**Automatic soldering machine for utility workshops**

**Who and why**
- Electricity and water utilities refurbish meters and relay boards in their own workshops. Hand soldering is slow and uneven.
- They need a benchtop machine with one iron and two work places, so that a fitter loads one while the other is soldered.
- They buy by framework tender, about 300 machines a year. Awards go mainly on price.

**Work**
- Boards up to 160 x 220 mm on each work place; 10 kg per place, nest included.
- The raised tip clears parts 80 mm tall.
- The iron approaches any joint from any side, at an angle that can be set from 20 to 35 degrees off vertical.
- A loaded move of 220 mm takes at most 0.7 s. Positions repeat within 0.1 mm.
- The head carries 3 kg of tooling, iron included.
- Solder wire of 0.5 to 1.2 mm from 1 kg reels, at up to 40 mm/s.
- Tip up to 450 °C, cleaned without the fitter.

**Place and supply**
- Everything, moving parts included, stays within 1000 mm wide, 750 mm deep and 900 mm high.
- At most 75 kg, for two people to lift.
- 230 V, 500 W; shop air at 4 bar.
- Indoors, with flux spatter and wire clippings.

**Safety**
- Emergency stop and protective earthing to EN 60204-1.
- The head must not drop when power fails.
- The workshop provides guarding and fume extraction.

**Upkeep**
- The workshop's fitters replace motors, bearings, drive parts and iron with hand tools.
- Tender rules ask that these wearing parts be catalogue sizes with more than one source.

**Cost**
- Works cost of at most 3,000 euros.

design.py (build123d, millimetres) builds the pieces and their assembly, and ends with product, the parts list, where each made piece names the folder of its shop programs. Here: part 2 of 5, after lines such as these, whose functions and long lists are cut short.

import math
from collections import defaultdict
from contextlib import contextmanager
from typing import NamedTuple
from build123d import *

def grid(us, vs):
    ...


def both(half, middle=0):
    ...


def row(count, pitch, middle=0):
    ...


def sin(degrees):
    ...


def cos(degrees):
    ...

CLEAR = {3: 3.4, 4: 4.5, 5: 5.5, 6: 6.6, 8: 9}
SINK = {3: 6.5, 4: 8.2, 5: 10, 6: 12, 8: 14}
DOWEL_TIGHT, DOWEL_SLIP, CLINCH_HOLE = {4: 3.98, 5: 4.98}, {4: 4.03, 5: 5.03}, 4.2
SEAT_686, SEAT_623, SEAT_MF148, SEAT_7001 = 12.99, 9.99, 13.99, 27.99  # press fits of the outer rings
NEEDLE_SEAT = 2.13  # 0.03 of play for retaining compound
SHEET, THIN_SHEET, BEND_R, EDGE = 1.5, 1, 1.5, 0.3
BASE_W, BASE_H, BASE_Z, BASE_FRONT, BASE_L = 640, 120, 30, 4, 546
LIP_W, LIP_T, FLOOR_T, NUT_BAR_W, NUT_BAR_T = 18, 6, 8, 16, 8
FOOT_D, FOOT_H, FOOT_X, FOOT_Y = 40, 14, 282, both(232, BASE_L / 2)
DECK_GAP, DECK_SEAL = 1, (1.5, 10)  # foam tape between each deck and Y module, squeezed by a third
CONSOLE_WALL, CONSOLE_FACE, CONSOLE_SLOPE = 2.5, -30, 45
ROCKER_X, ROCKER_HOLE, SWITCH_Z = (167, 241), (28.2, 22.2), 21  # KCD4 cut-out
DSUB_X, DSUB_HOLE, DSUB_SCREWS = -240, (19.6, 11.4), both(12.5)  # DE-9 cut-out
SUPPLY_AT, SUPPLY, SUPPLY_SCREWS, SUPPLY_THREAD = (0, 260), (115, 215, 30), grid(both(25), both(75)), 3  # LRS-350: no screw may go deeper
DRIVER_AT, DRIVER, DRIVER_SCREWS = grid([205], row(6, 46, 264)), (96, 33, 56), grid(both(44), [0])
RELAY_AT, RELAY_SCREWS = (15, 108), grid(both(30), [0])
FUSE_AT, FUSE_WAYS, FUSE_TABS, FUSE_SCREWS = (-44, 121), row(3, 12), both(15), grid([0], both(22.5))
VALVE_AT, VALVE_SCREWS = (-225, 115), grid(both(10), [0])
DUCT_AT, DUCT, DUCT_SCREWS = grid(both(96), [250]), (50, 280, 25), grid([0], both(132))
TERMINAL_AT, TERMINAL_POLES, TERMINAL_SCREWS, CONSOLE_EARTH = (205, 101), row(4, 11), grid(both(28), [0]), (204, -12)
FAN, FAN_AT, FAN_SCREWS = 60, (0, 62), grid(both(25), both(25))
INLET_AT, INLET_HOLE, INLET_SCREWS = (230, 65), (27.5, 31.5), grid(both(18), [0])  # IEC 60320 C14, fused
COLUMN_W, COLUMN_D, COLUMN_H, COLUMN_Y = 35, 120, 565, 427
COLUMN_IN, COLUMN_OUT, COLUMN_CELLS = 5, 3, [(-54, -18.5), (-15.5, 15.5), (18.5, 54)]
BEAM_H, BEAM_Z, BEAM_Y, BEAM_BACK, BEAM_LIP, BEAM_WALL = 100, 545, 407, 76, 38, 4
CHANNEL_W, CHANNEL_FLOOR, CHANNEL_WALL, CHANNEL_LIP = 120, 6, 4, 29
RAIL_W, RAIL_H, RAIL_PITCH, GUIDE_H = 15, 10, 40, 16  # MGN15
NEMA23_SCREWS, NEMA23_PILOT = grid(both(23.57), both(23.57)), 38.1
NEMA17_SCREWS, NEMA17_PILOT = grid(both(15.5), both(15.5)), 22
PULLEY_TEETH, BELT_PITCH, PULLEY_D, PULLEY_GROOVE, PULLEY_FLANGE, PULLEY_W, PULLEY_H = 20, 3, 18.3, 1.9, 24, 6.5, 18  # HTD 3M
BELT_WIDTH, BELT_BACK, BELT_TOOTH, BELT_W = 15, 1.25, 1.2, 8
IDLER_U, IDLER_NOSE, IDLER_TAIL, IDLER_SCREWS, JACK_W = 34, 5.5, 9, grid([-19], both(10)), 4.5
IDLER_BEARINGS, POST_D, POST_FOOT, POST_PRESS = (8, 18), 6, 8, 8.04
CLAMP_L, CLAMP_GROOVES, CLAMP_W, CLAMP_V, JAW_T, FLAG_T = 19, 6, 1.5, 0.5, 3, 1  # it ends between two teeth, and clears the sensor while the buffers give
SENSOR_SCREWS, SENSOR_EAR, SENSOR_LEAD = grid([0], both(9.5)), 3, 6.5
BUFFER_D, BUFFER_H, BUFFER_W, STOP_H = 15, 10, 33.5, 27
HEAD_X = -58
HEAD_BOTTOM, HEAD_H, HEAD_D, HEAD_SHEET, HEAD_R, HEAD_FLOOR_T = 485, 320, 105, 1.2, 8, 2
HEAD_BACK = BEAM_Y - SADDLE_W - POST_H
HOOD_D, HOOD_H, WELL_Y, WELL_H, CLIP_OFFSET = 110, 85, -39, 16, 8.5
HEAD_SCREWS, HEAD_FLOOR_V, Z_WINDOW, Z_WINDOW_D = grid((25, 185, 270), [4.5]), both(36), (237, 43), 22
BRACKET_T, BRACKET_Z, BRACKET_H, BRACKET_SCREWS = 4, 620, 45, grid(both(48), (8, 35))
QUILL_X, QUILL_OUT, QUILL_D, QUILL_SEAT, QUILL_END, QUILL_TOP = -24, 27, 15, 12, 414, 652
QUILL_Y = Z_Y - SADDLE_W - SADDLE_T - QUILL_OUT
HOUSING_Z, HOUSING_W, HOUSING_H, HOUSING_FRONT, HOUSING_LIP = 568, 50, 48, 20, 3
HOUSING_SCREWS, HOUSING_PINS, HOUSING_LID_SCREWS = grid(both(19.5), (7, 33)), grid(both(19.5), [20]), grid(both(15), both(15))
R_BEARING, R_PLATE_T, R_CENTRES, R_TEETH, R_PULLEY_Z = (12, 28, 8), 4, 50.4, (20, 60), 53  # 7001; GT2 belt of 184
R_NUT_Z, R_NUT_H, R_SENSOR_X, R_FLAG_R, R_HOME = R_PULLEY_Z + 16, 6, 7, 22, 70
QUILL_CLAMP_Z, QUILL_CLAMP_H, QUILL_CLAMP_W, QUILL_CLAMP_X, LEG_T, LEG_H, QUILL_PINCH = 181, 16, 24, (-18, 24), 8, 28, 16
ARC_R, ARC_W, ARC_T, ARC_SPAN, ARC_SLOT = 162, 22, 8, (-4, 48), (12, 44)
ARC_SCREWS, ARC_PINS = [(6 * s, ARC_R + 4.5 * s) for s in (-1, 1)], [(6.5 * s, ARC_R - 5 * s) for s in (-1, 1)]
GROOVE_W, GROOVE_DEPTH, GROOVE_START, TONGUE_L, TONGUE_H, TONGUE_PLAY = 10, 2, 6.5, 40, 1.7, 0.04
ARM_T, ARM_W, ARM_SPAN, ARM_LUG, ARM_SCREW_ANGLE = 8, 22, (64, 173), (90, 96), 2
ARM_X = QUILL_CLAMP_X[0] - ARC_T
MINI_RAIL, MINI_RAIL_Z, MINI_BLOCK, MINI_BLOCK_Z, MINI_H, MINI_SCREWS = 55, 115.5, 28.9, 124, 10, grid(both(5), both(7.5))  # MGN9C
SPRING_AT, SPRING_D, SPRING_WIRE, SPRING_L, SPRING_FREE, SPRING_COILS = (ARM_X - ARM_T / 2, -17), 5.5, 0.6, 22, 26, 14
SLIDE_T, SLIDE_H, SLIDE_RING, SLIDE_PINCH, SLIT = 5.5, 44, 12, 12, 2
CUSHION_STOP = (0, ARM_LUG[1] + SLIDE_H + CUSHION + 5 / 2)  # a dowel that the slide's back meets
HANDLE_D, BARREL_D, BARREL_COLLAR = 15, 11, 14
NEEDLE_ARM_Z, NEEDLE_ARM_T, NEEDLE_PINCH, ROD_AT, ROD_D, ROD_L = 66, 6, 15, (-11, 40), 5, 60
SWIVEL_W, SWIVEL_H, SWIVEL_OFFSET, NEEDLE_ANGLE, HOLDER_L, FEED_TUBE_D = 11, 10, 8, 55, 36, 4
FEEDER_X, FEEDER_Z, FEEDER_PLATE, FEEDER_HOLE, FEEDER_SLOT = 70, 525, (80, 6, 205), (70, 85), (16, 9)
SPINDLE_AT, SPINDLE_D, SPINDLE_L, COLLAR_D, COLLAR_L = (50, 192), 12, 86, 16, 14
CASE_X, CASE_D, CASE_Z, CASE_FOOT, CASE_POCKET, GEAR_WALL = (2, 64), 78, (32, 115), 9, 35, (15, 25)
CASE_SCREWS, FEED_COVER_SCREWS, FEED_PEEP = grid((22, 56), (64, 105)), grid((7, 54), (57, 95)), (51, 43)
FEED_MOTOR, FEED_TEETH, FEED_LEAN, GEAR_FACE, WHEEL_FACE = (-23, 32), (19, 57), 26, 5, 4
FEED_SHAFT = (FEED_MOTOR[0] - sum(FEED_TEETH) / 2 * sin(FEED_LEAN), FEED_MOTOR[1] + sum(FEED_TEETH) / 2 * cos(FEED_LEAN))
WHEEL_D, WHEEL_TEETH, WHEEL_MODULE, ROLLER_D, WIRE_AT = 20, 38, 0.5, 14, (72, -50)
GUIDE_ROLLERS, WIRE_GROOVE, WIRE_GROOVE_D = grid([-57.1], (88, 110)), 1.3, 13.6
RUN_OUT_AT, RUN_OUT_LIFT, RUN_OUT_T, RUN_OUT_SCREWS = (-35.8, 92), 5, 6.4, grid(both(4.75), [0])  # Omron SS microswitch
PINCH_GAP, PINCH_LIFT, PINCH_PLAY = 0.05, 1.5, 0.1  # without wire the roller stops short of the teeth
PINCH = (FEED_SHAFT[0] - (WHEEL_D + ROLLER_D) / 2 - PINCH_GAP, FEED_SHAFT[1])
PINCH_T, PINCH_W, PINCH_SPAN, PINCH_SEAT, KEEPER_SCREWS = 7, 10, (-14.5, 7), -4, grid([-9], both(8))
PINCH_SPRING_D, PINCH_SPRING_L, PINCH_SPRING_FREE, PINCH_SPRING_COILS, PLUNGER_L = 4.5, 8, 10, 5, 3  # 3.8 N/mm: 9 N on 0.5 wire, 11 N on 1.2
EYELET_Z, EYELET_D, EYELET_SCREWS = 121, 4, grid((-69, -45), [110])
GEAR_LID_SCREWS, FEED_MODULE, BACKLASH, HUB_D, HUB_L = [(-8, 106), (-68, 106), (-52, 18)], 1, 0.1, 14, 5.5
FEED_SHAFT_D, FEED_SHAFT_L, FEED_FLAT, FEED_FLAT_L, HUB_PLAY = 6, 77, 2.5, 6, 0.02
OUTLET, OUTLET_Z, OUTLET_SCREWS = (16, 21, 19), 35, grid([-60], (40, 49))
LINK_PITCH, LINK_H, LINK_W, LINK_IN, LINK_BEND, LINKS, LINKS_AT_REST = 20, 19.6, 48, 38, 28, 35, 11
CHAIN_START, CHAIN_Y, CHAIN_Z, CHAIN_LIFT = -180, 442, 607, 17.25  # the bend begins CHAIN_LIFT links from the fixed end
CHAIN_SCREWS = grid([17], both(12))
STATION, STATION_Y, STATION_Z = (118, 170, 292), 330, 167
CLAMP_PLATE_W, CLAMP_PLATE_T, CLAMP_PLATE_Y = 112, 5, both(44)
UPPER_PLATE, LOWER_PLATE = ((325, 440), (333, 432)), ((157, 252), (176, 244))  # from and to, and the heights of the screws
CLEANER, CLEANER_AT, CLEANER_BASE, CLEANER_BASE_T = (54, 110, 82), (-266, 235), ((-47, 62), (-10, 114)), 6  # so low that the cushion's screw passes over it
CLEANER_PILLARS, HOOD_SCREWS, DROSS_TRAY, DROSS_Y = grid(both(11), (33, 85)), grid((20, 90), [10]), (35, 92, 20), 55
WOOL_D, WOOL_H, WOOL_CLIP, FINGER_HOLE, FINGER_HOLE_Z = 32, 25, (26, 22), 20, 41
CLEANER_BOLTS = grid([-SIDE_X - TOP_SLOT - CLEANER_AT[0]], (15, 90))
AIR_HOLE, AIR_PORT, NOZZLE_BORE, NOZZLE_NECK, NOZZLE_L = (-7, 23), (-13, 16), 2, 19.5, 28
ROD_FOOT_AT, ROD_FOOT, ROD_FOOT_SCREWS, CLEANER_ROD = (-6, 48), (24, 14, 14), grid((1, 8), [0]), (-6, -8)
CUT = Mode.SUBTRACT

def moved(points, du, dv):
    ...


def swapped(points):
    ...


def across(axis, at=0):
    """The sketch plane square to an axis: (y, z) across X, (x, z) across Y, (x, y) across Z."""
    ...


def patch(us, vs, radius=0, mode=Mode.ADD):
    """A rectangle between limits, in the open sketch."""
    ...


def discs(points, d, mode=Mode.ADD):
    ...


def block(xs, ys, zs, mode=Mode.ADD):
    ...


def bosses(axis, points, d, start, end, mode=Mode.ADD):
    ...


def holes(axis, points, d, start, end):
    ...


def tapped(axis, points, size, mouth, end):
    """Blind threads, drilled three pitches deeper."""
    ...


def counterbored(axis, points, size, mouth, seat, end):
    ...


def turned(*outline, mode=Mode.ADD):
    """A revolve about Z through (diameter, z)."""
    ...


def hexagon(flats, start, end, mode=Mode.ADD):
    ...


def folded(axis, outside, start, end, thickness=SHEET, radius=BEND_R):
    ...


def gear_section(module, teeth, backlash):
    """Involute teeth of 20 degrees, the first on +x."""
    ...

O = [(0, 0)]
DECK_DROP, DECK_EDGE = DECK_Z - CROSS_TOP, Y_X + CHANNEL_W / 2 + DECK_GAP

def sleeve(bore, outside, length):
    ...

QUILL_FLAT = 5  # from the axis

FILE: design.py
def make_r_motor_plate():
    with BuildPart() as plate:
        with BuildSketch():
            patch((-HOUSING_W / 2, R_CENTRES + 24), both(22), 3)
            discs(O, R_BEARING[1] - 4, CUT)
            discs(HOUSING_LID_SCREWS, CLEAR[3], CUT)
            with Locations((R_CENTRES, 0)):  # slots tension the belt
                SlotCenterToCenter(3, NEMA17_PILOT + 0.4, mode=CUT)
                with Locations(*NEMA17_SCREWS):
                    SlotCenterToCenter(3, CLEAR[3], mode=CUT)
        extrude(amount=R_PLATE_T)
    return plate.part


def make_r_flag():
    """A half disc with its edge in the sensor at R = 0: dark or light tells which way home lies, but for the two ends of the range, where its other edge lies there."""
    with BuildPart() as flag:
        with BuildSketch():
            Circle(R_FLAG_R)
            Rectangle(3 * R_FLAG_R, 2 * R_FLAG_R, R_HOME, (Align.CENTER, Align.MIN), mode=Mode.INTERSECT)
            Circle(11)
            discs(O, QUILL_SEAT + 0.3, CUT)
            patch(both(5), (-8, -QUILL_FLAT - 0.15))
        extrude(amount=FLAG_T)
    return flag.part


HEAD_IN = CHANNEL_W / 2 + 0.5  # room for the paint, and for the scatter of bends and extrusion
HEAD_HALF = HEAD_IN + HEAD_SHEET


def make_head_floor():
    """Stepped, so that the quill's clamp rises into the head at the top of Z."""
    with BuildPart() as plate:
        folded("X", [(-HEAD_D + HEAD_SHEET + 0.6, WELL_H), (WELL_Y, WELL_H), (WELL_Y, 0), (0, 0)], *both(CHANNEL_W / 2), HEAD_FLOOR_T, HEAD_FLOOR_T)
        fillet(plate.edges().filter_by(Axis.Z).group_by(Axis.Y)[0], HEAD_R - 1)
        holes("Z", [(QUILL_X, QUILL_Y - HEAD_BACK)], QUILL_D + 3, WELL_H, WELL_H + HEAD_FLOOR_T)
        holes("Z", grid(HEAD_FLOOR_V, [-CHANNEL_FLOOR / 2]), CLEAR[3], 0, HEAD_FLOOR_T)
        holes("Z", [(0, -CHANNEL_FLOOR - JACK_W)], CLEAR[4], 0, HEAD_FLOOR_T)
    return plate.part


def make_head_cover():
    with BuildPart() as cover:
        folded("Z", [(-HEAD_HALF, 0), (-HEAD_HALF, -HEAD_D), (HEAD_HALF, -HEAD_D), (HEAD_HALF, 0)], 0, HEAD_H, HEAD_SHEET, HEAD_R - HEAD_SHEET)
        holes("X", [(-CHANNEL_FLOOR - w, HEAD_FLOOR_T + u) for u, w in HEAD_SCREWS], CLEAR[3], *both(HEAD_HALF))
    return cover.part


def make_head_lid():
    """Closes the cover's top, and runs back as a hood over the Z motor."""
    relief = 3.4
    with BuildPart() as lid:
        with BuildSketch() as outline:
            patch(both(HEAD_IN), (-HEAD_D + HEAD_SHEET, -HEAD_SHEET))
            fillet(outline.vertices().group_by(Axis.Y)[0], HEAD_R - HEAD_SHEET)
        extrude(amount=-HEAD_SHEET)
        folded("X", [(HOOD_D, -HOOD_H), (HOOD_D, 0), (-HEAD_SHEET, 0)], *both(HEAD_HALF - relief), HEAD_SHEET)
        folded("Y", [(HEAD_HALF, -HOOD_H), (HEAD_HALF, 0), (-HEAD_HALF, 0), (-HEAD_HALF, -HOOD_H)], 0, HOOD_D - relief, HEAD_SHEET)
        block(both(HEAD_IN - 0.3), (HOOD_D - HEAD_SHEET, HOOD_D), (-HOOD_H, -relief - HEAD_SHEET))
        for side in (-1, 1):
            block((side * HEAD_IN, side * HEAD_HALF), (0, HOOD_D - HEAD_SHEET), (-HOOD_H, -relief - HEAD_SHEET))
    return lid.part


def chain_pose(lift):
    """Each link's slope and each pivot's (x, z), when the bend begins so many links from the fixed end."""
    slopes = [min(max((k - lift) * LINK_BEND, 0), 180) for k in range(LINKS)]
    pivots = [(CHAIN_START, CHAIN_Z)]
    for a in slopes:
        pivots.append((pivots[-1][0] + LINK_PITCH * cos(a), pivots[-1][1] + LINK_PITCH * sin(a)))
    return slopes, pivots


CHAIN_SLOPES, CHAIN_PIVOTS = chain_pose(CHAIN_LIFT)
CHAIN_FOOT = CHAIN_Z - BEAM_Z - BEAM_H / 2 - SHEET
SHELF_Z = CHAIN_PIVOTS[-1][1] - CHAIN_FOOT


def make_head_bracket():
    """Carries the feeder on its arm and the chain's moving end on its shelf."""
    shelf = SHELF_Z - BRACKET_Z
    with BuildPart() as bracket:
        folded("X", [(CHAIN_Y + LINK_W / 2 - HEAD_BACK, shelf), (0, shelf), (0, 0)], *both(25), BRACKET_T, BRACKET_T)
        with BuildSketch(across("Y", BRACKET_T)):
            patch((-56, FEEDER_X + 66), (0, BRACKET_H), 3)
        extrude(amount=BRACKET_T)
        holes("Y", BRACKET_SCREWS + moved(CASE_SCREWS[1::2], FEEDER_X, FEEDER_Z - BRACKET_Z), CLEAR[4], 0, BRACKET_T)
        holes("Z", [(CHAIN_PIVOTS[-1][0] - u - HEAD_X, CHAIN_Y + v - HEAD_BACK) for u, v in CHAIN_SCREWS], 3, shelf - BRACKET_T, shelf)
    return bracket.part


# ---------------------------------------------------------------- Iron holder


def pinch(x, z, size, half):
    """The screw hole that draws a slit shut: clear in the front cheek, tapped in the rear one."""
    holes("Y", [(x, z)], CLEAR[size], -half, 0)
    holes("Y", [(x, z)], size, 0, half)


def make_quill_clamp():
    left, right = QUILL_CLAMP_X
    with BuildPart() as clamp:
        with BuildSketch():
            patch(QUILL_CLAMP_X, both(QUILL_CLAMP_W / 2))
            discs(O, QUILL_D, CUT)
            patch((0, right), both(SLIT / 2), mode=CUT)
        extrude(amount=QUILL_CLAMP_H)
        block((left, left + LEG_T), both(QUILL_CLAMP_W / 2), (-LEG_H, 0))
        holes("X", moved(ARC_SCREWS, 0, -QUILL_CLAMP_Z), 4, left, left + LEG_T)
        holes("X", moved(ARC_PINS, 0, -QUILL_CLAMP_Z) + [(0, QUILL_CLAMP_H / 2)], DOWEL_TIGHT[4], left, 0)
        pinch(QUILL_PINCH, QUILL_CLAMP_H / 2, 4, QUILL_CLAMP_W / 2)
    return clamp.part


def make_tilt_arc():
    """Centred on the tip, so that tilting the iron leaves the tip on the quill's axis."""
    spot = lambda r, a: (-r * sin(a), r * cos(a))
    with BuildPart() as arc:
        with BuildSketch() as outline:
            Circle(ARC_R + ARC_W / 2)
            Circle(ARC_R - ARC_W / 2, mode=CUT)
            Polygon((0, 0), *[spot(2 * ARC_R, a) for a in ARC_SPAN], align=None, mode=Mode.INTERSECT)
            fillet(outline.vertices(), 3)
            with BuildLine(mode=Mode.PRIVATE):
                track = CenterArc((0, 0), ARC_R, 90 + ARC_SLOT[0], ARC_SLOT[1] - ARC_SLOT[0])
            SlotArc(track, 4.2, mode=CUT)
        extrude(amount=ARC_T)
        with BuildSketch():  # the groove that guides the arm's tongue
            with BuildLine(mode=Mode.PRIVATE):
                groove = CenterArc((0, 0), ARC_R, 90 + GROOVE_START, ARC_SPAN[1])
            SlotArc(groove, GROOVE_W)
        extrude(amount=GROOVE_DEPTH, mode=CUT)
        holes("Z", ARC_SCREWS, CLEAR[4], 0, ARC_T)
        holes("Z", ARC_PINS, DOWEL_TIGHT[4], 0, ARC_T)
    return arc.part


ARM_SCREWS = grid(both(ARC_R * sin(ARM_SCREW_ANGLE)), [ARC_R * cos(ARM_SCREW_ANGLE)])
MINI_RAIL_HOLES = row(3, 20)


def make_tilt_arm():
    """Its curved tongue keeps the tip within 0.2 of the quill's axis while the screws are slack; sliding the iron in its clamp trims the rest."""
    neck = ARC_R - ARC_W / 2
    with BuildPart() as arm:
        with BuildSketch(across("X", -ARM_T)) as outline:
            patch(both(ARM_W / 2), ARM_SPAN, 3)
            patch(both(TONGUE_L / 2), (neck, ARM_SPAN[1]), 3)
            patch((SPRING_AT[1] - 5, 0), ARM_LUG)
            fillet([outline.vertices().sort_by_distance((y, z, 0))[0] for y, z in grid([-ARM_W / 2], ARM_LUG) + grid(both(ARM_W / 2), [neck])], 2.5)
        extrude(amount=ARM_T)
        with BuildSketch(across("X")):
            Circle(ARC_R + (GROOVE_W - TONGUE_PLAY) / 2)
            Circle(ARC_R - (GROOVE_W - TONGUE_PLAY) / 2, mode=CUT)
            patch(both(TONGUE_L / 2), ARM_SPAN, mode=Mode.INTERSECT)
        extrude(amount=TONGUE_H)
        holes("X", ARM_SCREWS, CLEAR[4], -ARM_T, TONGUE_H)
        holes("X", moved(grid([0], MINI_RAIL_HOLES), 0, MINI_RAIL_Z), 3, -ARM_T, 0)
        holes("X", [CUSHION_STOP], DOWEL_TIGHT[5], -ARM_T, 0)
        holes("Z", [(-ARM_T / 2, SPRING_AT[1])], CLEAR[3], *ARM_LUG)
    return arm.part


def make_arc_nut():
    with BuildPart() as nut:
        with BuildSketch():
            Rectangle(ARM_W, NUT_BAR_W)
        extrude(amount=NUT_BAR_T)
        holes("Z", [(y, 0) for y, _ in ARM_SCREWS], 4, 0, NUT_BAR_T)
    return nut.part


def make_iron_slide():
    back, half, front = ARM_X + MINI_H, ARM_W / 2, SPRING_AT[1] - 5
    with BuildPart() as slide:
        with BuildSketch() as outline:
            patch((back, 16), both(half))
            patch((back, back + SLIDE_T), (front, 0))
            patch((ARM_X - ARM_T, back), (front, -half - 2.5))  # rests on the arm's lug
            fillet([outline.vertices().sort_by_distance(p)[0] for p in ((back, -half - 2.5, 0), (back + SLIDE_T, -half, 0))], 2)
            discs(O, HANDLE_D, CUT)
            patch((0, 16), both(SLIT / 2), mode=CUT)
        extrude(amount=SLIDE_RING)
        block((back, back + SLIDE_T), both(half), (0, SLIDE_H))
        holes("X", moved(swapped(MINI_SCREWS), 0, MINI_BLOCK_Z - ARM_LUG[1]), CLEAR[3], back, back + SLIDE_T)
        holes("Z", [SPRING_AT], 3, 0, SLIDE_RING)
        pinch(SLIDE_PINCH, SLIDE_RING / 2, 3, half)
    return slide.part


def make_needle_arm():
    x, y = ROD_AT
    with BuildPart() as arm:
        with BuildSketch() as outline:
            patch((x - 5, 22), both(10))
            patch(both(5, x), (0, y + 7))
            fillet(outline.vertices(), 3)
            discs(O, BARREL_COLLAR, CUT)
            patch((0, 22), both(SLIT / 2), mode=CUT)
        extrude(amount=NEEDLE_ARM_T)
        holes("Z", [ROD_AT], ROD_D + 0.1, 0, NEEDLE_ARM_T)
        holes("Y", [(x, NEEDLE_ARM_T / 2)], 3, y, y + 7)
        pinch(NEEDLE_PINCH, NEEDLE_ARM_T / 2, 3, 10)
    return arm.part


def make_swivel_rod():
    with BuildPart() as rod:
        bosses("Z", O, ROD_D, 0, ROD_L)
        chamfer(rod.edges().filter_by(GeomType.CIRCLE), 0.5)
    return rod.part


def make_swivel_clamp():
    with BuildPart() as clamp:
        with BuildSketch(across("X", -SWIVEL_W / 2)):
            patch((-SWIVEL_OFFSET - 5, 7), both(SWIVEL_H / 2), 2)
        extrude(amount=SWIVEL_W)
        holes("Z", O, ROD_D + 0.1, *both(SWIVEL_H / 2))
        holes("X", [(-SWIVEL_OFFSET, 0)], CLEAR[3], *both(SWIVEL_W / 2))
        holes("Y", O, 3, 0, 7)
    return clamp.part


def make_tube_holder():
    """A needle is bonded into its nose, and the PTFE feed tube is screwed into its tail."""
    with BuildPart() as holder:
        turned((NEEDLE_SEAT, 0), (4, 0), (ROD_D, 2), (ROD_D, 22), (8, 23.5), (8, HOLDER_L - 0.5), (7, HOLDER_L), (2.5, HOLDER_L), (2.5, 10), (NEEDLE_SEAT, 10))
        tapped("Z", O, FEED_TUBE_D, HOLDER_L, HOLDER_L - 8)
    return holder.part


# ---------------------------------------------------------------- Wire feeder


def make_feeder_plate():
    wide, thick, high = FEEDER_PLATE
    with BuildPart() as plate:
        with BuildSketch():
            patch((0, wide), (0, high), 2)
            discs(CASE_SCREWS, CLEAR[4], CUT)
            discs([SPINDLE_AT], CLEAR[5], CUT)
            with Locations(FEEDER_HOLE):  # for the cables
                SlotOverall(*FEEDER_SLOT, rotation=90, mode=CUT)
        extrude(amount=thick)
    return plate.part


def make_spool_spindle():
    with BuildPart() as spindle:
        turned((0, 0), (17, 0), (18, 0.5), (18, 5), (SPINDLE_D, 8), (SPINDLE_D, SPINDLE_L - 0.5), (SPINDLE_D - 1, SPINDLE_L), (0, SPINDLE_L))
        tapped("Z", O, 5, 0, 12)
        tapped("Z", O, 5, SPINDLE_L, SPINDLE_L - 12)
    return spindle.part


def make_spool_collar():
    with BuildPart() as collar:
        bosses("Z", O, COLLAR_D, 0, COLLAR_L)
        chamfer(collar.edges().filter_by(GeomType.CIRCLE), 1)
        counterbored("Z", O, 5, COLLAR_L, 8, 0)
    return collar.part


def make_feeder_case():
    (left, right), (low, top), (floor, face) = CASE_X, CASE_Z, GEAR_WALL
    motor_y, motor_z = FEED_MOTOR
    way = (PINCH[0] + PINCH_SPAN[0] - PINCH_LIFT, PINCH[0] + PINCH_SPAN[1])
    with BuildPart() as case:
        with BuildSketch(across("X", left)) as outline:
            patch((-CASE_D, 0), CASE_Z)
            patch((-CASE_D + 18, 0), (CASE_FOOT, low))
            fillet(outline.vertices().filter_by(lambda v: v.X < 0), 6)
        extrude(amount=right - left)
        with BuildSketch(across("X", face)):  # the motor lies across the foot
            patch((2 * motor_y, 20), (-20, motor_z + 23), 6)
            patch((-CASE_D - 20, 2 * motor_y - 6), (-20, low), 6)
        extrude(amount=right - face, mode=CUT)
        with BuildSketch(across("X", left)):  # gear chamber
            discs([FEED_SHAFT], FEED_TEETH[1] + 5)
            patch(both(20, motor_y), both(20, motor_z), 4)
        extrude(amount=floor - left, mode=CUT)
        with BuildSketch(across("X", right - PINCH_T)):  # way of the pinch slide
            patch(way, both(PINCH_W / 2, PINCH[1]), 2.5)
        extrude(amount=PINCH_T, mode=CUT)
        with BuildSketch(across("Y", -CASE_D)):  # lightening pocket
            patch((19, 48), (78, 107), 6)
        extrude(amount=-CASE_POCKET, mode=CUT)
        holes("X", [FEED_SHAFT], SEAT_686, floor, right)
        holes("X", [FEED_MOTOR], NEMA17_PILOT + 0.1, floor, face)
        counterbored("X", moved(NEMA17_SCREWS, *FEED_MOTOR), 3, floor, face - 6, face)
        tapped("X", GUIDE_ROLLERS + OUTLET_SCREWS, 3, right, right - 7)
        tapped("X", moved(swapped(RUN_OUT_SCREWS), *RUN_OUT_AT), 2, right, right - 6)
        tapped("X", moved(KEEPER_SCREWS, *PINCH) + EYELET_SCREWS, 3, right, right - 7)
        tapped("X", GEAR_LID_SCREWS, 3, left, left + 6)
        tapped("Y", CASE_SCREWS, 4, 0, -10)
        tapped("Y", FEED_COVER_SCREWS, 3, -CASE_D, -CASE_D + 6)
        holes("Y", [(right - PINCH_T / 2, PINCH[1])], 3, -CASE_D, way[0])
        holes("Y", [FEED_PEEP], 5.5, -CASE_D, -CASE_D + 10)
    return case.part


def make_feeder_cover():
    (left, right), (low, top) = CASE_X, CASE_Z
    with BuildPart() as cover:
        folded("X", [(-2, top + 1), (-CASE_D - 1, top + 1), (-CASE_D - 1, low - 1), (-CASE_D + 22, low - 1)], left - 1, right - 3, THIN_SHEET, 6)
        block((0, GEAR_WALL[1] + 2), (-CASE_D + 13, 0), (0, low + 1), CUT)
        block((GEAR_WALL[0] - 1, GEAR_WALL[1] + 2), (-CASE_D - 1, 0), (0, low + 13), CUT)
        block((right - 6, right), (-CASE_D - 1, -CASE_D), both(3, PINCH[1]), CUT)
        holes("Y", FEED_COVER_SCREWS, CLEAR[3], -CASE_D - 1, -CASE_D)
        holes("Y", [FEED_PEEP], 5.5, -CASE_D - 1, -CASE_D)
    return cover.part


def make_gear_lid():
    with BuildPart() as lid:
        with BuildSketch() as outline:
            patch((-CASE_D + 0.5, -0.5), (CASE_Z[0] + 0.5, CASE_Z[1] - 0.5))
            patch((-CASE_D + 18.5, -0.5), (CASE_FOOT, CASE_Z[0] + 0.5))
            fillet(outline.vertices().filter_by(lambda v: v.X < -1), 6)
            discs(GEAR_LID_SCREWS, CLEAR[3], CUT)
        extrude(amount=THIN_SHEET)
    return lid.part


def hubbed_wheel(module, teeth, width, bore, nose):
    """Hub with its set screw, teeth, and a nose that bears on the bearing's inner ring."""
    face = HUB_L + width
    with BuildPart() as wheel:
        extrude(across("Z", HUB_L) * gear_section(module, teeth, BACKLASH), width)
        turned((0, 0), (HUB_D, 0), (HUB_D, HUB_L - 0.6), (HUB_D + 1.2, HUB_L), (0, HUB_L))
        if nose:
            turned((0, face), (9.2, face), (8, face + 0.6), (8, face + nose), (0, face + nose))
        holes("Z", O, bore, 0, face + nose)
        holes("Y", [(0, HUB_L / 2)], 3, -HUB_D / 2, 0)
    return wheel.part


def make_feed_pinion():
    return hubbed_wheel(FEED_MODULE, FEED_TEETH[0], GEAR_FACE + 1, 5 + HUB_PLAY, 0)


def make_feed_gear():
    return hubbed_wheel(FEED_MODULE, FEED_TEETH[1], GEAR_FACE, FEED_SHAFT_D + HUB_PLAY, 1)


def make_feed_wheel():
    return hubbed_wheel(WHEEL_MODULE, WHEEL_TEETH, WHEEL_FACE, FEED_SHAFT_D + HUB_PLAY, 5)


def make_feed_shaft():
    with BuildPart() as shaft:
        bosses("Z", O, FEED_SHAFT_D, 0, FEED_SHAFT_L)
        chamfer(shaft.edges().filter_by(GeomType.CIRCLE), 0.4)
        for ends in ((0, FEED_FLAT_L), (FEED_SHAFT_L - FEED_FLAT_L, FEED_SHAFT_L)):
            block(both(FEED_SHAFT_D / 2), (-FEED_SHAFT_D / 2, -FEED_FLAT), ends, CUT)
    return shaft.part


def make_wire_roller():
    """Wire of 0.5 to 1.2 mm lies in its groove, and stands so proud of it that the thinnest lifts the pinch slide off its stop."""
    side = WIRE_GROOVE / 2
    with BuildPart() as roller:
        turned((8.6, -2.8), (ROLLER_D, -2.8), (ROLLER_D, -side), (WIRE_GROOVE_D, -side), (WIRE_GROOVE_D, side), (ROLLER_D, side), (ROLLER_D, 2.5), (SEAT_623 + 0.5, 2.5), (SEAT_623, 2), (SEAT_623, -2), (8.6, -2))
    return roller.part


def make_roller_spacer():
    return sleeve(3.2, 5, WIRE_AT[0] - 2 - CASE_X[1])


def make_pinch_slide():
    """A spring in its tail presses the roller on the wire; drawn forward by the roller, it lets new wire in and keeps its setting."""
    with BuildPart() as slide:
        with BuildSketch(across("Z", PINCH_PLAY)):
            patch(PINCH_SPAN, both((PINCH_W - PINCH_PLAY) / 2), 3)
        extrude(amount=PINCH_T - PINCH_PLAY)
        holes("Z", O, 3, 0, PINCH_T)
        holes("X", [(0, PINCH_T / 2)], PINCH_SPRING_D + 0.2, PINCH_SPAN[0], PINCH_SEAT)
    return slide.part


def make_pinch_spring():
    return sleeve(PINCH_SPRING_D - 2 * SPRING_WIRE, PINCH_SPRING_D, PINCH_SPRING_L)


def make_pinch_plunger():
    """The spring's seat on the thumb screw's tip."""
    with BuildPart() as plunger:
        bosses("Z", O, PINCH_SPRING_D, 0, PLUNGER_L)
    return plunger.part


def make_pinch_keeper():
    with BuildPart() as keeper:
        with BuildSketch():
            patch((PINCH_SPAN[0] - 3, PINCH_SPAN[1] + 1), both(11.5), 2)
            discs(KEEPER_SCREWS, CLEAR[3], CUT)
            with Locations((-PINCH_LIFT / 2, 0)):
                SlotCenterToCenter(PINCH_LIFT, 6, mode=CUT)
        extrude(amount=THIN_SHEET)
    return keeper.part


def make_eyelet_bracket():
    """Holds the eyelet plumb above the nip: from wherever the spool pays off, the wire runs straight past rollers and switch."""
    face, (front, z), (rear, _) = CASE_X[1], *EYELET_SCREWS
    with BuildPart() as bracket:
        folded("Y", [(WIRE_AT[0] + 5, EYELET_Z), (face, EYELET_Z), (face, z - 5)], front - 5, rear + 5, THIN_SHEET, THIN_SHEET)
        holes("X", EYELET_SCREWS, CLEAR[3], face, face + THIN_SHEET)
        holes("X", GUIDE_ROLLERS[1:], 5.3, face, face + THIN_SHEET)
        holes("Z", [WIRE_AT], EYELET_D + 0.1, EYELET_Z - THIN_SHEET, EYELET_Z)
    return bracket.part


def make_outlet_block():
    wide, deep, high = OUTLET
    with BuildPart() as part:
        with BuildSketch():
            patch(both(wide / 2), (5 - deep, 5), 1)
        extrude(amount=high)
        holes("Z", O, ROD_D + 0.1, 0, high)
        holes("X", moved(OUTLET_SCREWS, -WIRE_AT[1], -OUTLET_Z), CLEAR[3], *both(wide / 2))
        holes("X", [(0, high / 2)], 3, 0, wide / 2)
    return part.part


# ---------------------------------------------------------------- Tip cleaner


def make_cleaner_base():
    with BuildPart() as plate:
        with BuildSketch():
            patch(*CLEANER_BASE, 3)
            discs([AIR_HOLE], 10, CUT)
        extrude(amount=CLEANER_BASE_T)
        holes("Z", CLEANER_BOLTS, CLEAR[4], 0, CLEANER_BASE_T)
        holes("Z", CLEANER_PILLARS, 4, 0, CLEANER_BASE_T)
    return plate.part


def make_cleaner_box():
    wide, deep, high = CLEANER
    half, wall = wide / 2 - SHEET, wide / 2 - SHEET - 3.5
    with BuildPart() as box:
        folded("X", [(0, high - SHEET), (0, 0), (deep, 0), (deep, high - SHEET)], *both(wall))
        folded("Y", [(-half, 15), (-half, 0), (half, 0), (half, 15)], 4, deep - 4)
        for y in (0, deep - SHEET):
            block(both(half - 0.3), (y, y + SHEET), (5, high - SHEET - BEND_R))
        block((-4, 18), (0, SHEET), (high - 24, high - 6), CUT)
        holes("Z", CLEANER_PILLARS, CLEAR[4], 0, SHEET)
        holes("Z", [AIR_HOLE], 10, 0, SHEET)
        holes("Y", [AIR_PORT], 12.3, 0, SHEET)
        holes("Y", moved(ROD_FOOT_SCREWS, *ROD_FOOT_AT), CLEAR[3], 0, SHEET)
        holes("X", HOOD_SCREWS, CLINCH_HOLE, *both(half))
    return box.part


def make_cleaner_cheek():
    # One side and half of the top: a U so deep and narrow would not clear the punch
    wide, deep, high = CLEANER
    with BuildPart() as cheek:
        folded("Y", [(wide / 2, 1), (wide / 2, high), (0.1, high)], 0, deep)
        with BuildSketch(across("Z", high - SHEET)):  # the tip dips in here
            patch(both(19), (6, deep - 6), 5)
        extrude(amount=SHEET, mode=CUT)
        holes("X", HOOD_SCREWS, CLEAR[3], *both(wide / 2))
    return cheek.part


def make_dross_tray():
    """Its end walls rise into the cleaner's opening, which keeps it in line, and each has a finger hole to lift it by; the air blows through the front one."""
    (wide, long, high), top = DROSS_TRAY, CLEANER[2] - DECK_DROP
    with BuildPart() as tray:
        for axis, half, along, rim in (("X", long / 2, wide / 2, top), ("Y", wide / 2, long / 2, high)):
            folded(axis, [(-half, rim), (-half, 0), (half, 0), (half, rim)], *both(along - 3), THIN_SHEET, THIN_SHEET)
        for end in (-1, 1):
            block(both(wide / 2), (end * long / 2, end * (long / 2 - THIN_SHEET)), (5, top))
        holes("Y", [(0, FINGER_HOLE_Z)], FINGER_HOLE, *both(long / 2))
    return tray.part


def make_wool_clip():
    """With the tray's sides, a cup that keeps the wool under the tip."""
    half, (wide, high) = WOOL_D / 2 + THIN_SHEET, WOOL_CLIP
    with BuildPart() as clip:
        folded("X", [(-half, high), (-half, 0), (half, 0), (half, high)], *both(wide / 2), THIN_SHEET, THIN_SHEET)
    return clip.part


def make_rod_foot():
    wide, deep, high = ROD_FOOT
    with BuildPart() as foot:
        with BuildSketch(across("Z", -high / 2)):
            patch(both(wide / 2), (-deep, 0), 1)
        extrude(amount=high)
        holes("Z", [CLEANER_ROD], ROD_D + 0.1, *both(high / 2))
        holes("X", [(CLEANER_ROD[1], 0)], 3, -wide / 2, CLEANER_ROD[0])
        tapped("Y", ROD_FOOT_SCREWS, 3, 0, -6)
    return foot.part


def make_air_nozzle():
    with BuildPart() as nozzle:
        turned((NOZZLE_BORE, 0), (3.6, 0), (ROD_D, 3), (ROD_D, 18), (8, NOZZLE_NECK), (8, NOZZLE_L), (NOZZLE_BORE, NOZZLE_L))
        tapped("Z", O, 5, NOZZLE_L, NOZZLE_L - 5.5)
    return nozzle.part


# ---------------------------------------------------------------- Bought parts

HEADS = {  # standard; by size: head's diameter and height, key
    "Cap": ("ISO4762", {2: (3.8, 2, 1.5), 3: (5.5, 3, 2.5), 4: (7, 4, 3), 5: (8.5, 5, 4), 6: (10, 6, 5), 8: (13, 8, 6)}),
    "Button": ("ISO7380", {3: (5.7, 1.65, 2), 4: (7.6, 2.2, 2.5), 5: (9.5, 2.75, 3)}),
    "Set": ("ISO4026", {3: (3, 0, 1.5), 4: (4, 0, 2)}),
}

def make_screw(kind, size, length):
    d, high, key = HEADS[kind][1][size]
    head = {"Cap": [(d, 0), (d, 0.9 * high), (0.9 * d, high)], "Button": [(d, 0), (d, 0.15 * high), (0.85 * d, 0.5 * high), (0.45 * d, high)], "Set": []}[kind]
    with BuildPart() as screw:
        turned((0, -length), (0.77 * size, -length), (size, -length + 0.12 * size), (size, 0), *head, (0, high))
        hexagon(key, high - (0.55 * high or 1.5), high, CUT)
    return screw.part


def make_thumb_screw():
    with BuildPart() as screw:
        turned((0, -16), (2.3, -16), (3, -15.6), (3, 0), (7, 0), (8, 0.5), (8, 4.5), (7, 5), (0, 5))
        with PolarLocations(4.2, 12):
            Cylinder(0.6, 10, mode=CUT)
    return screw.part


def make_nut(size, flats, high):
    with BuildPart() as nut:
        hexagon(flats, 0, high)
        holes("Z", O, size, 0, high)
    return nut.part


def make_clinch_nut():
    return revolved((3, -0.9), (CLINCH_HOLE, -0.9), (CLINCH_HOLE, 0), (6.3, 0), (6.3, 1.5), (3, 1.5))


def make_dowel(size, length):
    with BuildPart() as pin:
        bosses("Z", O, size, 0, length)
        chamfer(pin.edges().filter_by(GeomType.CIRCLE), size / 10)
    return pin.part


def make_pillar(size, flats, high):
    with BuildPart() as pillar:
        hexagon(flats, 0, high)
        bosses("Z", O, size, -6, 0)
        holes("Z", O, size, high - 8, high)
    return pillar.part


def make_inner_ring(bore, outside, width):
    return sleeve(bore, bore + 0.32 * (outside - bore), width)


def make_outer_ring(bore, outside, width, flange=0, flange_t=1):
    with BuildPart() as ring:
        bosses("Z", O, outside, 0, width)
        if flange:
            bosses("Z", O, flange, 0, flange_t)
        holes("Z", O, bore + 0.38 * (outside - bore), 0, width)
    return ring.part


def make_angular_ring(bore, outside, width):
    """The outer ring of an angular contact bearing, with its back on z = 0."""
    back, front = (bore + share * (outside - bore) for share in (0.38, 0.75))
    return revolved((back, 0), (outside, 0), (outside, width), (front, width), (front, width - 1), (back, width - 1))


def make_foot():
    with BuildPart() as foot:
        turned((0, 2), (FOOT_D, 2), (FOOT_D, 9), (FOOT_D - 6, 12), (14, FOOT_H), (8, FOOT_H), (8, 46), (0, 46))
        hexagon(13, FOOT_H, FOOT_H + 5)
    return foot.part


def make_foot_pad():
    return sleeve(8, FOOT_D - 2, 2)


def make_buffer():
    with BuildPart() as buffer:
        turned((0, -10), (4, -10), (4, 0), (BUFFER_D, 0), (BUFFER_D, BUFFER_H), (0, BUFFER_H))
    return buffer.part


def make_hole_plug():
    with BuildPart() as plug:
        turned((12, -8), (13, -8), (SINK[8] + 0.8, -COLUMN_OUT - 1), (SINK[8] - 0.1, -COLUMN_OUT), (SINK[8] - 0.1, 0), (16, 0), (15, 1), (0, 1), (0, 0), (12, 0))
        with PolarLocations(6.5, 6):  # spring fingers
            Box(3, 1.5, 8, align=(Align.CENTER, Align.CENTER, Align.MAX), mode=CUT)
    return plug.part


def make_grommet(bore, hole, length, stretch=0):
    """Its flange stands on z = 0; an oval one is stretched along y."""
    with BuildPart() as grommet:
        for d, start, end, mode in ((hole + 2, 0, 1, Mode.ADD), (hole + 0.2, -length, 0, Mode.ADD), (bore, -length, 1, CUT)):
            with BuildSketch(across("Z", start)):
                SlotOverall(d + stretch, d, rotation=90) if stretch else Circle(d / 2)
            extrude(amount=end - start, mode=mode)
    return grommet.part


def make_deck_seal():
    thick, high = DECK_SEAL
    with BuildPart() as tape:
        block(both(thick / 2), (0, BASE_L), (-high, 0))
    return tape.part


def make_cable_clip():
    with BuildPart() as clip:
        with BuildSketch(across("Y", 4.5)):
            discs([(-CLIP_OFFSET, 3.5)], 7)
            patch((-CLIP_OFFSET, 4.5), (0, 2))
            discs([(-CLIP_OFFSET, 3.5)], 5, CUT)
        extrude(amount=9)
        holes("Z", O, CLEAR[3], 0, 2)
    return clip.part


def rail_section(wide, high, play=0):
    with BuildSketch() as section:
        patch(both(wide / 2 + play), (0, high + play))
        discs(grid(both(wide / 2), [0.72 * high]), 0.24 * high - 2 * play, CUT)
    return section.sketch


def make_rail(length, places, wide=RAIL_W, high=RAIL_H, grip=5.5):
    with BuildPart() as rail:
        extrude(across("X") * rail_section(wide, high), length / 2, both=True)
        holes("Z", grid(places, [0]), 6, grip, high)
        holes("Z", grid(places, [0]), 3.5, 0, grip)
    return rail.part


def make_guide_block(length, screws, wide=32, high=GUIDE_H, under=4, rail=(RAIL_W, RAIL_H), thread=4):
    with BuildPart() as part:
        block(both(length / 2 - 4), both(wide / 2), (under, high))
        block(both(length / 2), both(wide / 2 - 0.3), (under, high - 0.4))  # end caps and wipers
        extrude(across("X") * rail_section(*rail, 0.05), length / 2, both=True, mode=CUT)
        holes("Z", screws, 3, high - thread, high)
    return part.part


def make_stepper_57(brake=0):
    with BuildPart() as motor:
        with BuildSketch():
            RectangleRounded(56.4, 56.4, 4)
            discs(NEMA23_SCREWS, 4.6, CUT)
        extrude(amount=-5)
        with BuildSketch():
            Rectangle(56.4, 56.4)
            with Locations(*grid(both(28), both(28))):
                RectangleRounded(19, 19, 4.5, mode=CUT)
        extrude(amount=-56)
        bosses("Z", O, NEMA23_PILOT, 0, 1.6)
        if brake:
            bosses("Z", O, 54, -56 - brake, -56)
        block((-34, -28), both(8), (-54, -45))  # keyed socket
        block((-34, -30), both(7), (-53, -46), CUT)
        turned((0, -50), (30.4, -50), (30.4, -8), (8.1, -8), (8.1, 2), (0, 2), mode=CUT)
    return motor.part


def make_rotor_57():
    with BuildPart() as rotor:
        turned((0, -49.9), (30, -49.9), (30, -8.1), (8, -8.1), (8, 34.7), (7.4, 35), (0, 35))
        block(both(4), (-4, -3.5), (4, 30), CUT)
    return rotor.part


def make_stepper_42():
    with BuildPart() as motor:
        with BuildSketch() as outline:
            Rectangle(42.3, 42.3)
            chamfer(outline.vertices(), 4)
        extrude(amount=-48)
        bosses("Z", O, NEMA17_PILOT, 0, 2)
        block((21, 31), both(6), (-47, -40))  # keyed socket
        block((24, 30), both(5), (-45, -40), CUT)
        holes("Z", NEMA17_SCREWS, 3, -5, 0)
        turned((0, -42), (22.4, -42), (22.4, -7), (5.1, -7), (5.1, 2), (0, 2), mode=CUT)
    return motor.part


def make_rotor_42():
    with BuildPart() as rotor:
        turned((0, -41.9), (22, -41.9), (22, -7.1), (5, -7.1), (5, 21.6), (4.2, 22), (0, 22))
        block(both(3), (-3, -2), (4, 22), CUT)
    return rotor.part


def timing_pulley(teeth, d, groove, flange, width, hub, bore, screw):
    with BuildPart() as pulley:
        with BuildSketch(across("Z", 8)):
            Circle(d / 2)
            with PolarLocations(d / 2 - 0.2, teeth):
                Circle(groove / 2, mode=CUT)
        extrude(amount=width)
        bosses("Z", O, hub, 0, 7)
        bosses("Z", O, flange, 7, 8)
        bosses("Z", O, flange, 8 + width, 9 + width)
        holes("Z", O, bore, 0, 9 + width)
        holes("Y", [(0, 3.5)], screw, -hub / 2, 0)
    return pulley.part


R_PULLEY_D = [round(2 * teeth / math.pi - 0.5, 1) for teeth in R_TEETH]


def make_drive_pulley():
    return timing_pulley(PULLEY_TEETH, PULLEY_D, PULLEY_GROOVE, PULLEY_FLANGE, PULLEY_H - 2, 18, 8, 4)


def make_idler():
    with BuildPart() as idler:
        with BuildSketch():
            Circle(PULLEY_D / 2)
            with PolarLocations(PULLEY_D / 2 - 0.2, PULLEY_TEETH):
                Circle(PULLEY_GROOVE / 2, mode=CUT)
        extrude(amount=PULLEY_H)
        for w in (0, PULLEY_H - 1):
            bosses("Z", O, PULLEY_FLANGE, w, w + 1)
        holes("Z", O, SEAT_686, IDLER_BEARINGS[0] - PULLEY_W, PULLEY_H)
        holes("Z", O, 11, 0, PULLEY_H)
    return idler.part


def make_r_motor_pulley():
    return timing_pulley(R_TEETH[0], R_PULLEY_D[0], 1.1, 16, 7, 14, 5, 3)


def make_quill_pulley():
    return timing_pulley(R_TEETH[1], R_PULLEY_D[1], 1.1, 42, 7, 23, QUILL_SEAT, 4)


def make_belt(centres, first=PULLEY_D, second=PULLEY_D, back=BELT_BACK, width=BELT_WIDTH):
    lean = math.degrees(math.asin((first - second) / 2 / centres))
    with BuildPart() as belt:
        with BuildSketch():
            for grow, mode in ((back, Mode.ADD), (0, CUT)):
                a, b = first / 2 + grow, second / 2 + grow
                left, right = [[(x + r * sin(lean), s * r * cos(lean)) for s in (-1, 1)] for x, r in ((0, a), (centres, b))]
                with BuildLine():
                    ThreePointArc(left[1], (-a, 0), left[0])
                    Line(left[0], right[0])
                    ThreePointArc(right[0], (centres + b, 0), right[1])
                    Line(right[1], left[1])
                make_face(mode=mode)
        extrude(amount=width)
    return belt.part


def make_slot_sensor():
    with BuildPart() as sensor:
        with BuildSketch():
            SlotOverall(25, 6.3, rotation=90)
            discs(SENSOR_SCREWS, 3.3, CUT)
        extrude(amount=SENSOR_EAR)
        for side in (-1, 1):
            block(both(3.15), (side * 1.55, side * 6), (SENSOR_EAR, 10.8))
    return sensor.part


RUN_OUT_BODY, RUN_OUT_TAB = (both(9.9), (-2.9, 6.6)), -6.4  # from the line of its holes


def make_run_out_switch():
    with BuildPart() as switch:
        block(*RUN_OUT_BODY, (0, RUN_OUT_T))
        for x in row(3, 8):
            block(both(0.25, x), (RUN_OUT_TAB, RUN_OUT_BODY[1][0]), both(1.5, RUN_OUT_T / 2))
        holes("Z", RUN_OUT_SCREWS, 2.35, 0, RUN_OUT_T)
    return switch.part


def make_run_out_lever():
    """It is set at assembly so that the thinnest wire closes the switch."""
    root, top, (x, y), wide = -7.5, RUN_OUT_BODY[1][1], (7, 14.6), 3.6
    with BuildPart() as lever:
        folded("Z", [(root, top), (root, top + 1.5), (x, y - 3.5), (x, y)], *both(wide / 2, RUN_OUT_T / 2), 0.3, 0.3)
        bosses("Z", [(x, y)], 4.8, *both(wide / 2, RUN_OUT_T / 2))  # its roller
    return lever.part


def chain_cheeks(outer, pivot, reach):
    """A pair of side plates round a pivot: the outer ones have its holes, the inner ones its pins."""
    step = (LINK_W + LINK_IN) / 4
    for side in (-1, 1):
        near, far = (step + 0.1, LINK_W / 2) if outer else (LINK_IN / 2, step - 0.1)
        bosses("Y", [(pivot, 0)], LINK_H, side * near, side * far)
        block((pivot, pivot + reach), (side * near, side * far), both(LINK_H / 2))
        if outer:
            holes("Y", [(pivot, 0)], 6.2, side * near, side * far)
        else:
            bosses("Y", [(pivot, 0)], 6, side * far, side * (LINK_W / 2 - 0.8))


def make_chain_link():
    step = (LINK_W + LINK_IN) / 4
    with BuildPart() as link:
        chain_cheeks(True, 0, 15)
        holes("Y", [(LINK_PITCH, 0)], LINK_H + 0.5, *both(LINK_W / 2))
        chain_cheeks(False, LINK_PITCH, -15)
        holes("Y", O, LINK_H + 0.5, *both(step))
        for side in (-1, 1):
            block((7, 13), both(LINK_W / 2), (side * (LINK_H / 2 - 2), side * LINK_H / 2))
    return link.part


def make_chain_end(moving):
    way = 1 if moving else -1
    with BuildPart() as end:
        chain_cheeks(moving, 0, way * 22)
        block((way * 11, way * 22), both(LINK_W / 2), (way * (CHAIN_FOOT - 2.5), way * CHAIN_FOOT))
        holes("Z", [(way * u, v) for u, v in CHAIN_SCREWS], CLEAR[3], *both(CHAIN_FOOT))
    return end.part


def revolved(*outline):
    with BuildPart() as part:
        turned(*outline)
    return part.part


IRON_LEAD, IRON_LEAD_L = Pos(0, 0, 177.5) * Rot(0, 0, 30) * Rot(-90, 0, 0), 12
IRON_SOCKET = (160, 167)  # GX12, M12 x 0.75


def make_iron_handle():
    shoulder, top = IRON_SOCKET
    return revolved((0, 94), (HANDLE_D - 1, 94), (HANDLE_D, 94.5), (HANDLE_D, shoulder), (12, shoulder), (12, top), (0, top))


def make_iron_plug():
    """The iron is changed at this plug; its lead stays in the chain."""
    nut, face = IRON_SOCKET
    with BuildPart() as part:
        turned((0, face), (12, face), (12, nut), (HANDLE_D - 1, nut), (HANDLE_D, nut + 0.5), (HANDLE_D, 168), (12, 170), (10, 170), (10, 182), (8, 183), (0, 183))
        with Locations(IRON_LEAD):  # elbow that grips the cable
            bosses("Z", O, 8, 0, IRON_LEAD_L)
    return part.part


def make_iron_barrel():
    with BuildPart() as barrel:
        turned((0, 42), (12, 42), (14, 43), (14, 50), (BARREL_D, 50), (BARREL_D, 64), (BARREL_COLLAR, 64.5), (BARREL_COLLAR, 74), (BARREL_D, 75), (BARREL_D, 94), (0, 94))
        hexagon(12, 50, 55)
    return barrel.part


def make_iron_sleeve():
    return revolved((0, 14), (7, 14), (10, 18), (10, 42), (0, 42))


def make_iron_tip():
    return revolved((0, 0), (1.6, 0), (5.5, 7), (5.5, 14), (0, 14))


def make_cushion_spring():
    return sleeve(SPRING_D - 2 * SPRING_WIRE, SPRING_D, SPRING_L)


def make_wire_eyelet():
    return revolved((2.4, -3), (EYELET_D, -3), (EYELET_D, 0), (6, 0), (6, 1), (3.6, 1), (2.2, 0.3), (1.5, -0.8), (1.5, -2))


def make_push_button():
    return revolved((0, -26), (13, -26), (13, -16), (16, -16), (16, 0), (19, 0), (19, 0.6), (16, 2), (13, 2), (13, 1), (12.4, 1), (12.4, 2.2), (0, 2.4))


def make_stop_body():
    with BuildPart() as part:
        turned((0, -18), (22, -18), (22, 0), (0, 0))
        block(both(8), both(7), (-40, -18))
    return part.part


def make_stop_collar():
    return revolved((0, 0), (30, 0), (30, 2), (25, 4), (23, 10), (0, 10))


def make_stop_mushroom():
    return revolved((0, 10), (20, 10), (28, 13), (29, 14), (29, 20), (27, 22), (16, 23.5), (0, 24))


def make_rocker_frame():
    wide, high = (size - 0.2 for size in ROCKER_HOLE)
    with BuildPart() as frame:
        with BuildSketch():
            RectangleRounded(31, 25, 1)
        extrude(amount=2)
        with BuildSketch():
            RectangleRounded(wide, high, 2.5)
        extrude(amount=-18)
        with BuildSketch(across("Y", 3)):  # spring catches
            for s in (-1, 1):
                Polygon((s * wide / 2, -CONSOLE_WALL), (s * (wide / 2 + 0.6), -CONSOLE_WALL), (s * wide / 2, -8), align=None)
        extrude(amount=6)
        for s in (-1, 1):
            block((s * (wide / 2 - 2.2), s * (wide / 2 - 1)), both(high / 2), (-14, 0), CUT)
        for x, y in grid(both(5), both(5)):
            block(both(0.4, x), both(3.15, y), (-26, -18))  # 6.3 tabs
    return frame.part


def make_rocker_paddle():
    with BuildPart() as paddle:
        with BuildSketch(across("Y", 8)):
            Polygon((-10.5, 2), (10.5, 2), (10, 7), (0, 4), (-10.5, 3), align=None)
        extrude(amount=16)
    return paddle.part


def dsub_section(grow):
    with BuildSketch() as section:
        Trapezoid(17 + 2 * grow, 8 + 2 * grow, 80, rotation=180)
        fillet(section.vertices(), 2 + grow)
    return section.sketch


def make_pendant_socket():
    with BuildPart() as socket:
        with BuildSketch():
            RectangleRounded(31, 12.5, 2)
            discs(grid(DSUB_SCREWS, [0]), 3.2, CUT)
        extrude(amount=1)
        extrude(dsub_section(1), -12)
    return socket.part


def make_pendant_insert():
    with BuildPart() as insert:
        extrude(across("Z", 1) * dsub_section(0.5), 6)
        holes("Z", grid(row(5, 2.77), [1.42]) + grid(row(4, 2.77), [-1.42]), 1.1, 2, 7)
    return insert.part


def make_mains_inlet():
    with BuildPart() as inlet:
        with BuildSketch():
            RectangleRounded(44, 35, 5)
            discs(INLET_SCREWS, CLEAR[3], CUT)
        extrude(amount=3)
        with BuildSketch():
            RectangleRounded(INLET_HOLE[0] - 0.5, INLET_HOLE[1] - 0.5, 2)
        extrude(amount=-22)
        block(both(12), (-3, 13), (-14, 3), CUT)
        block(both(11), (-14, -6), (3, 4))  # fuse drawer
        for x, y in ((-7, 3), (0, 7), (7, 3)):
            block(both(1, x), both(2, y), (-28, -1))
    return inlet.part


def make_fan():
    with BuildPart() as fan:
        with BuildSketch():
            RectangleRounded(FAN, FAN, 4)
            discs(O, FAN - 3, CUT)
            discs(FAN_SCREWS, CLEAR[4], CUT)
            Circle(13)
        extrude(amount=15)
        with Locations((0, 0, 14)), PolarLocations(21, 4):
            Box(18, 3, 2)
        with Locations((0, 0, 6.5)), PolarLocations(19.5, 7):
            Box(15, 11, 1, rotation=(55, 0, 0))
    return fan.part


def make_gland(size, bore, flats, cap, high):
    with BuildPart() as gland:
        turned((bore, -8), (size, -8), (size, 0), (0.8 * flats, 3.5), (0.8 * flats, 5.5), (cap, 5.5), (cap, high - 6), (0.8 * flats, high), (bore, high))
        hexagon(flats, 0, 3.5)
        holes("Z", O, bore, 0, 3.5)
    return gland.part


def make_air_bulkhead():
    with BuildPart() as fitting:
        bosses("Z", O, 12, -8, 0)
        hexagon(14, 0, 4)
        holes("Z", O, 4.2, -8, 4)
        holes("Z", O, 9, -1, 4)
    return fitting.part


def make_air_collet():
    return revolved((4.2, -1), (9, -1), (9, 7), (11, 7), (11, 9), (4.2, 9))


def make_nozzle_fitting():
    return revolved((2, -4), (5, -4), (5, 0), (9.5, 0), (9.5, 10), (7, 10), (7, 12), (10, 12), (10, 14), (4.2, 14), (4.2, 2), (2, 2))


def make_air_regulator():
    with BuildPart() as regulator:
        block(both(14), both(14), (-32, 0))
        turned((0, 0), (16, 0), (16, 9), (13, 9), (15, 11), (15, 26), (0, 26))
        bosses("X", [(0, -20)], 10, *both(22))
    return regulator.part


def make_air_valve():
    with BuildPart() as valve:
        block(both(16), both(11), (0, 20))
        block((16, 46), both(10), (0, 26))
        bosses("Y", [(0, 10)], 10, 0, 22)
        bosses("X", [(0, 10)], 10, -27, 0)
        holes("Z", VALVE_SCREWS, CLEAR[3], 0, 20)
    return valve.part


def make_power_supply():
    wide, long, high = SUPPLY
    with BuildPart() as supply:
        block(both(wide / 2), both(long / 2), (0, high))
        block(both(wide / 2 - 2), (-long / 2, -long / 2 + 16), (14, high), CUT)
        bosses("Z", grid(row(9, 9.5), [-long / 2 + 8]), 6.5, 14, 17)
        with BuildSketch(across("Z", high)), Locations(*grid(row(11, 8), (-40, 50))):
            SlotOverall(60, 3.5, rotation=90)
        extrude(amount=-2, mode=CUT)
        holes("Z", SUPPLY_SCREWS, 4, 0, SUPPLY_THREAD)
    return supply.part


def make_stepper_driver():
    long, wide, high = DRIVER
    with BuildPart() as driver:
        block(both(long / 2), both(wide / 2), (0, 3))
        block(both(long / 2 - 9), both(wide / 2), (0, high - 10))
        for x in row(9, 8):
            block(both(2.5, x), (wide / 2 - 8, wide / 2), (3, high), CUT)  # heat sink
        holes("Z", DRIVER_SCREWS, CLEAR[3], 0, 3)
    return driver.part


def make_driver_plug():
    with BuildPart() as plug:
        block(both(15.5), both(5), (0, 10))
        holes("Z", grid(row(6, 5), [0]), 3.2, 6, 10)
    return plug.part


def make_stop_relay():
    with BuildPart() as relay:
        block(both(35), both(8), (0, 2))
        block(both(25), both(17), (0, 27))
        for x, y in grid(row(3, 15), both(8)):
            block(both(0.4, x), both(3.15, y), (27, 35))
        holes("Z", RELAY_SCREWS, CLEAR[4], 0, 2)
    return relay.part


def make_fuse_block():
    with BuildPart() as part:
        block(both(6), both(27), (0, 3))
        block(both(18), both(18), (0, 12))
        for x in FUSE_WAYS:
            block(both(4.5, x), both(12), (6, 12), CUT)
            block(both(1.5, x), both(10), (6, 8))
            for y in FUSE_TABS:
                block(both(3.15, x), both(0.4, y), (12, 20))
        bosses("Y", grid(FUSE_WAYS, [9.5]), 5, *both(10))
        holes("Z", FUSE_SCREWS, CLEAR[3], 0, 3)
    return part.part


def make_terminal_strip():
    with BuildPart() as strip:
        block(both(33), both(11), (0, 3))
        block(both(23), both(11), (0, 10))
        for x in row(5, 11):
            block(both(0.8, x), both(11), (10, 17))
        for x in both(22.7):  # the cover clips over these beads
            block(both(0.5, x), both(11), (15, 17))
        bosses("Z", grid(TERMINAL_POLES, both(5.5)), 6.5, 10, 13)
        holes("Z", TERMINAL_SCREWS, CLEAR[3], 0, 3)
    return strip.part


def make_terminal_cover():
    with BuildPart() as cover:
        block(both(24.2), both(14), (13, 18.2))
        block(both(22.8), both(14), (13, 17), CUT)
        block(both(23.2), both(11), (15, 17), CUT)
    return cover.part


def make_earth_lug():
    with BuildPart() as lug:
        with BuildSketch():
            Circle(4.5)
            patch(both(2.5), (0, 14))
            discs(O, 4.3, CUT)
        extrude(amount=1)
    return lug.part


def make_wiring_duct():
    wide, long, high = DUCT
    with BuildPart() as duct:
        block(both(wide / 2), both(long / 2), (0, high))
        block(both(wide / 2 - 1.5), both(long / 2), (2, high), CUT)
        with Locations(*[(0, y, high) for y in row(13, 20)]):
            Box(wide, 8, 2 * (high - 6), mode=CUT)
        holes("Z", DUCT_SCREWS, CLEAR[4], 0, 2)
    return duct.part


def make_wire_wool():
    return revolved((0, 0), (WOOL_D - 6, 0), (WOOL_D, 5), (WOOL_D, WOOL_H - 7), (WOOL_D - 10, WOOL_H), (0, WOOL_H))


STATION_SCREWS = moved(grid(CLAMP_PLATE_Y, UPPER_PLATE[1] + LOWER_PLATE[1]), COLUMN_Y - STATION_Y, -STATION_Z)
STATION_LCD, STATION_KEYS, STATION_SWITCH = (both(26.5), (210, 241)), grid(row(3, 20), [187]), (28, 109)
STATION_FACE_SCREWS, STATION_SOCKETS = grid(both(51), (12, 185, 280)), (22, 50, 82)


def make_station_case():
    wide, deep, high = STATION
    with BuildPart() as case:
        with BuildSketch(across("Y", deep)):
            patch(both(wide / 2), (0, high), 3)
        extrude(amount=deep)
        block(both(wide / 2 - 3), (0, 2), (3, high - 3), CUT)
        with BuildSketch(across("X", -wide / 2)), Locations(*grid(row(10, 10, deep / 2), (70, 220))):  # vents
            SlotOverall(60, 4, rotation=90)
        extrude(amount=2, mode=CUT)
        bosses("Y", grid([0], STATION_SOCKETS), 18, deep, deep + 10)  # mains, control and iron sockets
        holes("X", STATION_SCREWS, 4, wide / 2 - 8, wide / 2)
    return case.part


def make_station_face():
    wide, _, high = STATION
    with BuildPart() as face:
        with BuildSketch(across("Y", 2)):
            patch(both(wide / 2 - 3), (3, high - 3))
            patch(*STATION_LCD, mode=CUT)
        extrude(amount=2)
    return face.part


def make_station_display():
    with BuildPart() as display:
        block(STATION_LCD[0], (0.5, 2), STATION_LCD[1])
    return display.part


def make_station_key():
    return revolved((0, 0), (13, 0), (13, 2), (10, 3.5), (0, 4))


def make_station_screw():
    with BuildPart() as head:
        turned((0, 0), (5.7, 0), (5, 1), (2.6, 1.6), (0, 1.6))
        hexagon(2, 0.6, 1.6, CUT)
    return head.part


def make_station_switch():
    with BuildPart() as switch:
        with BuildSketch(across("X", -9)):
            Polygon((-11, 0), (11, 0), (11, 2), (0, 3), (-10, 6), align=None)
        extrude(amount=18)
    return switch.part


def make_station_foot():
    return revolved((0, 0), (14, 0), (12, -7), (0, -7))
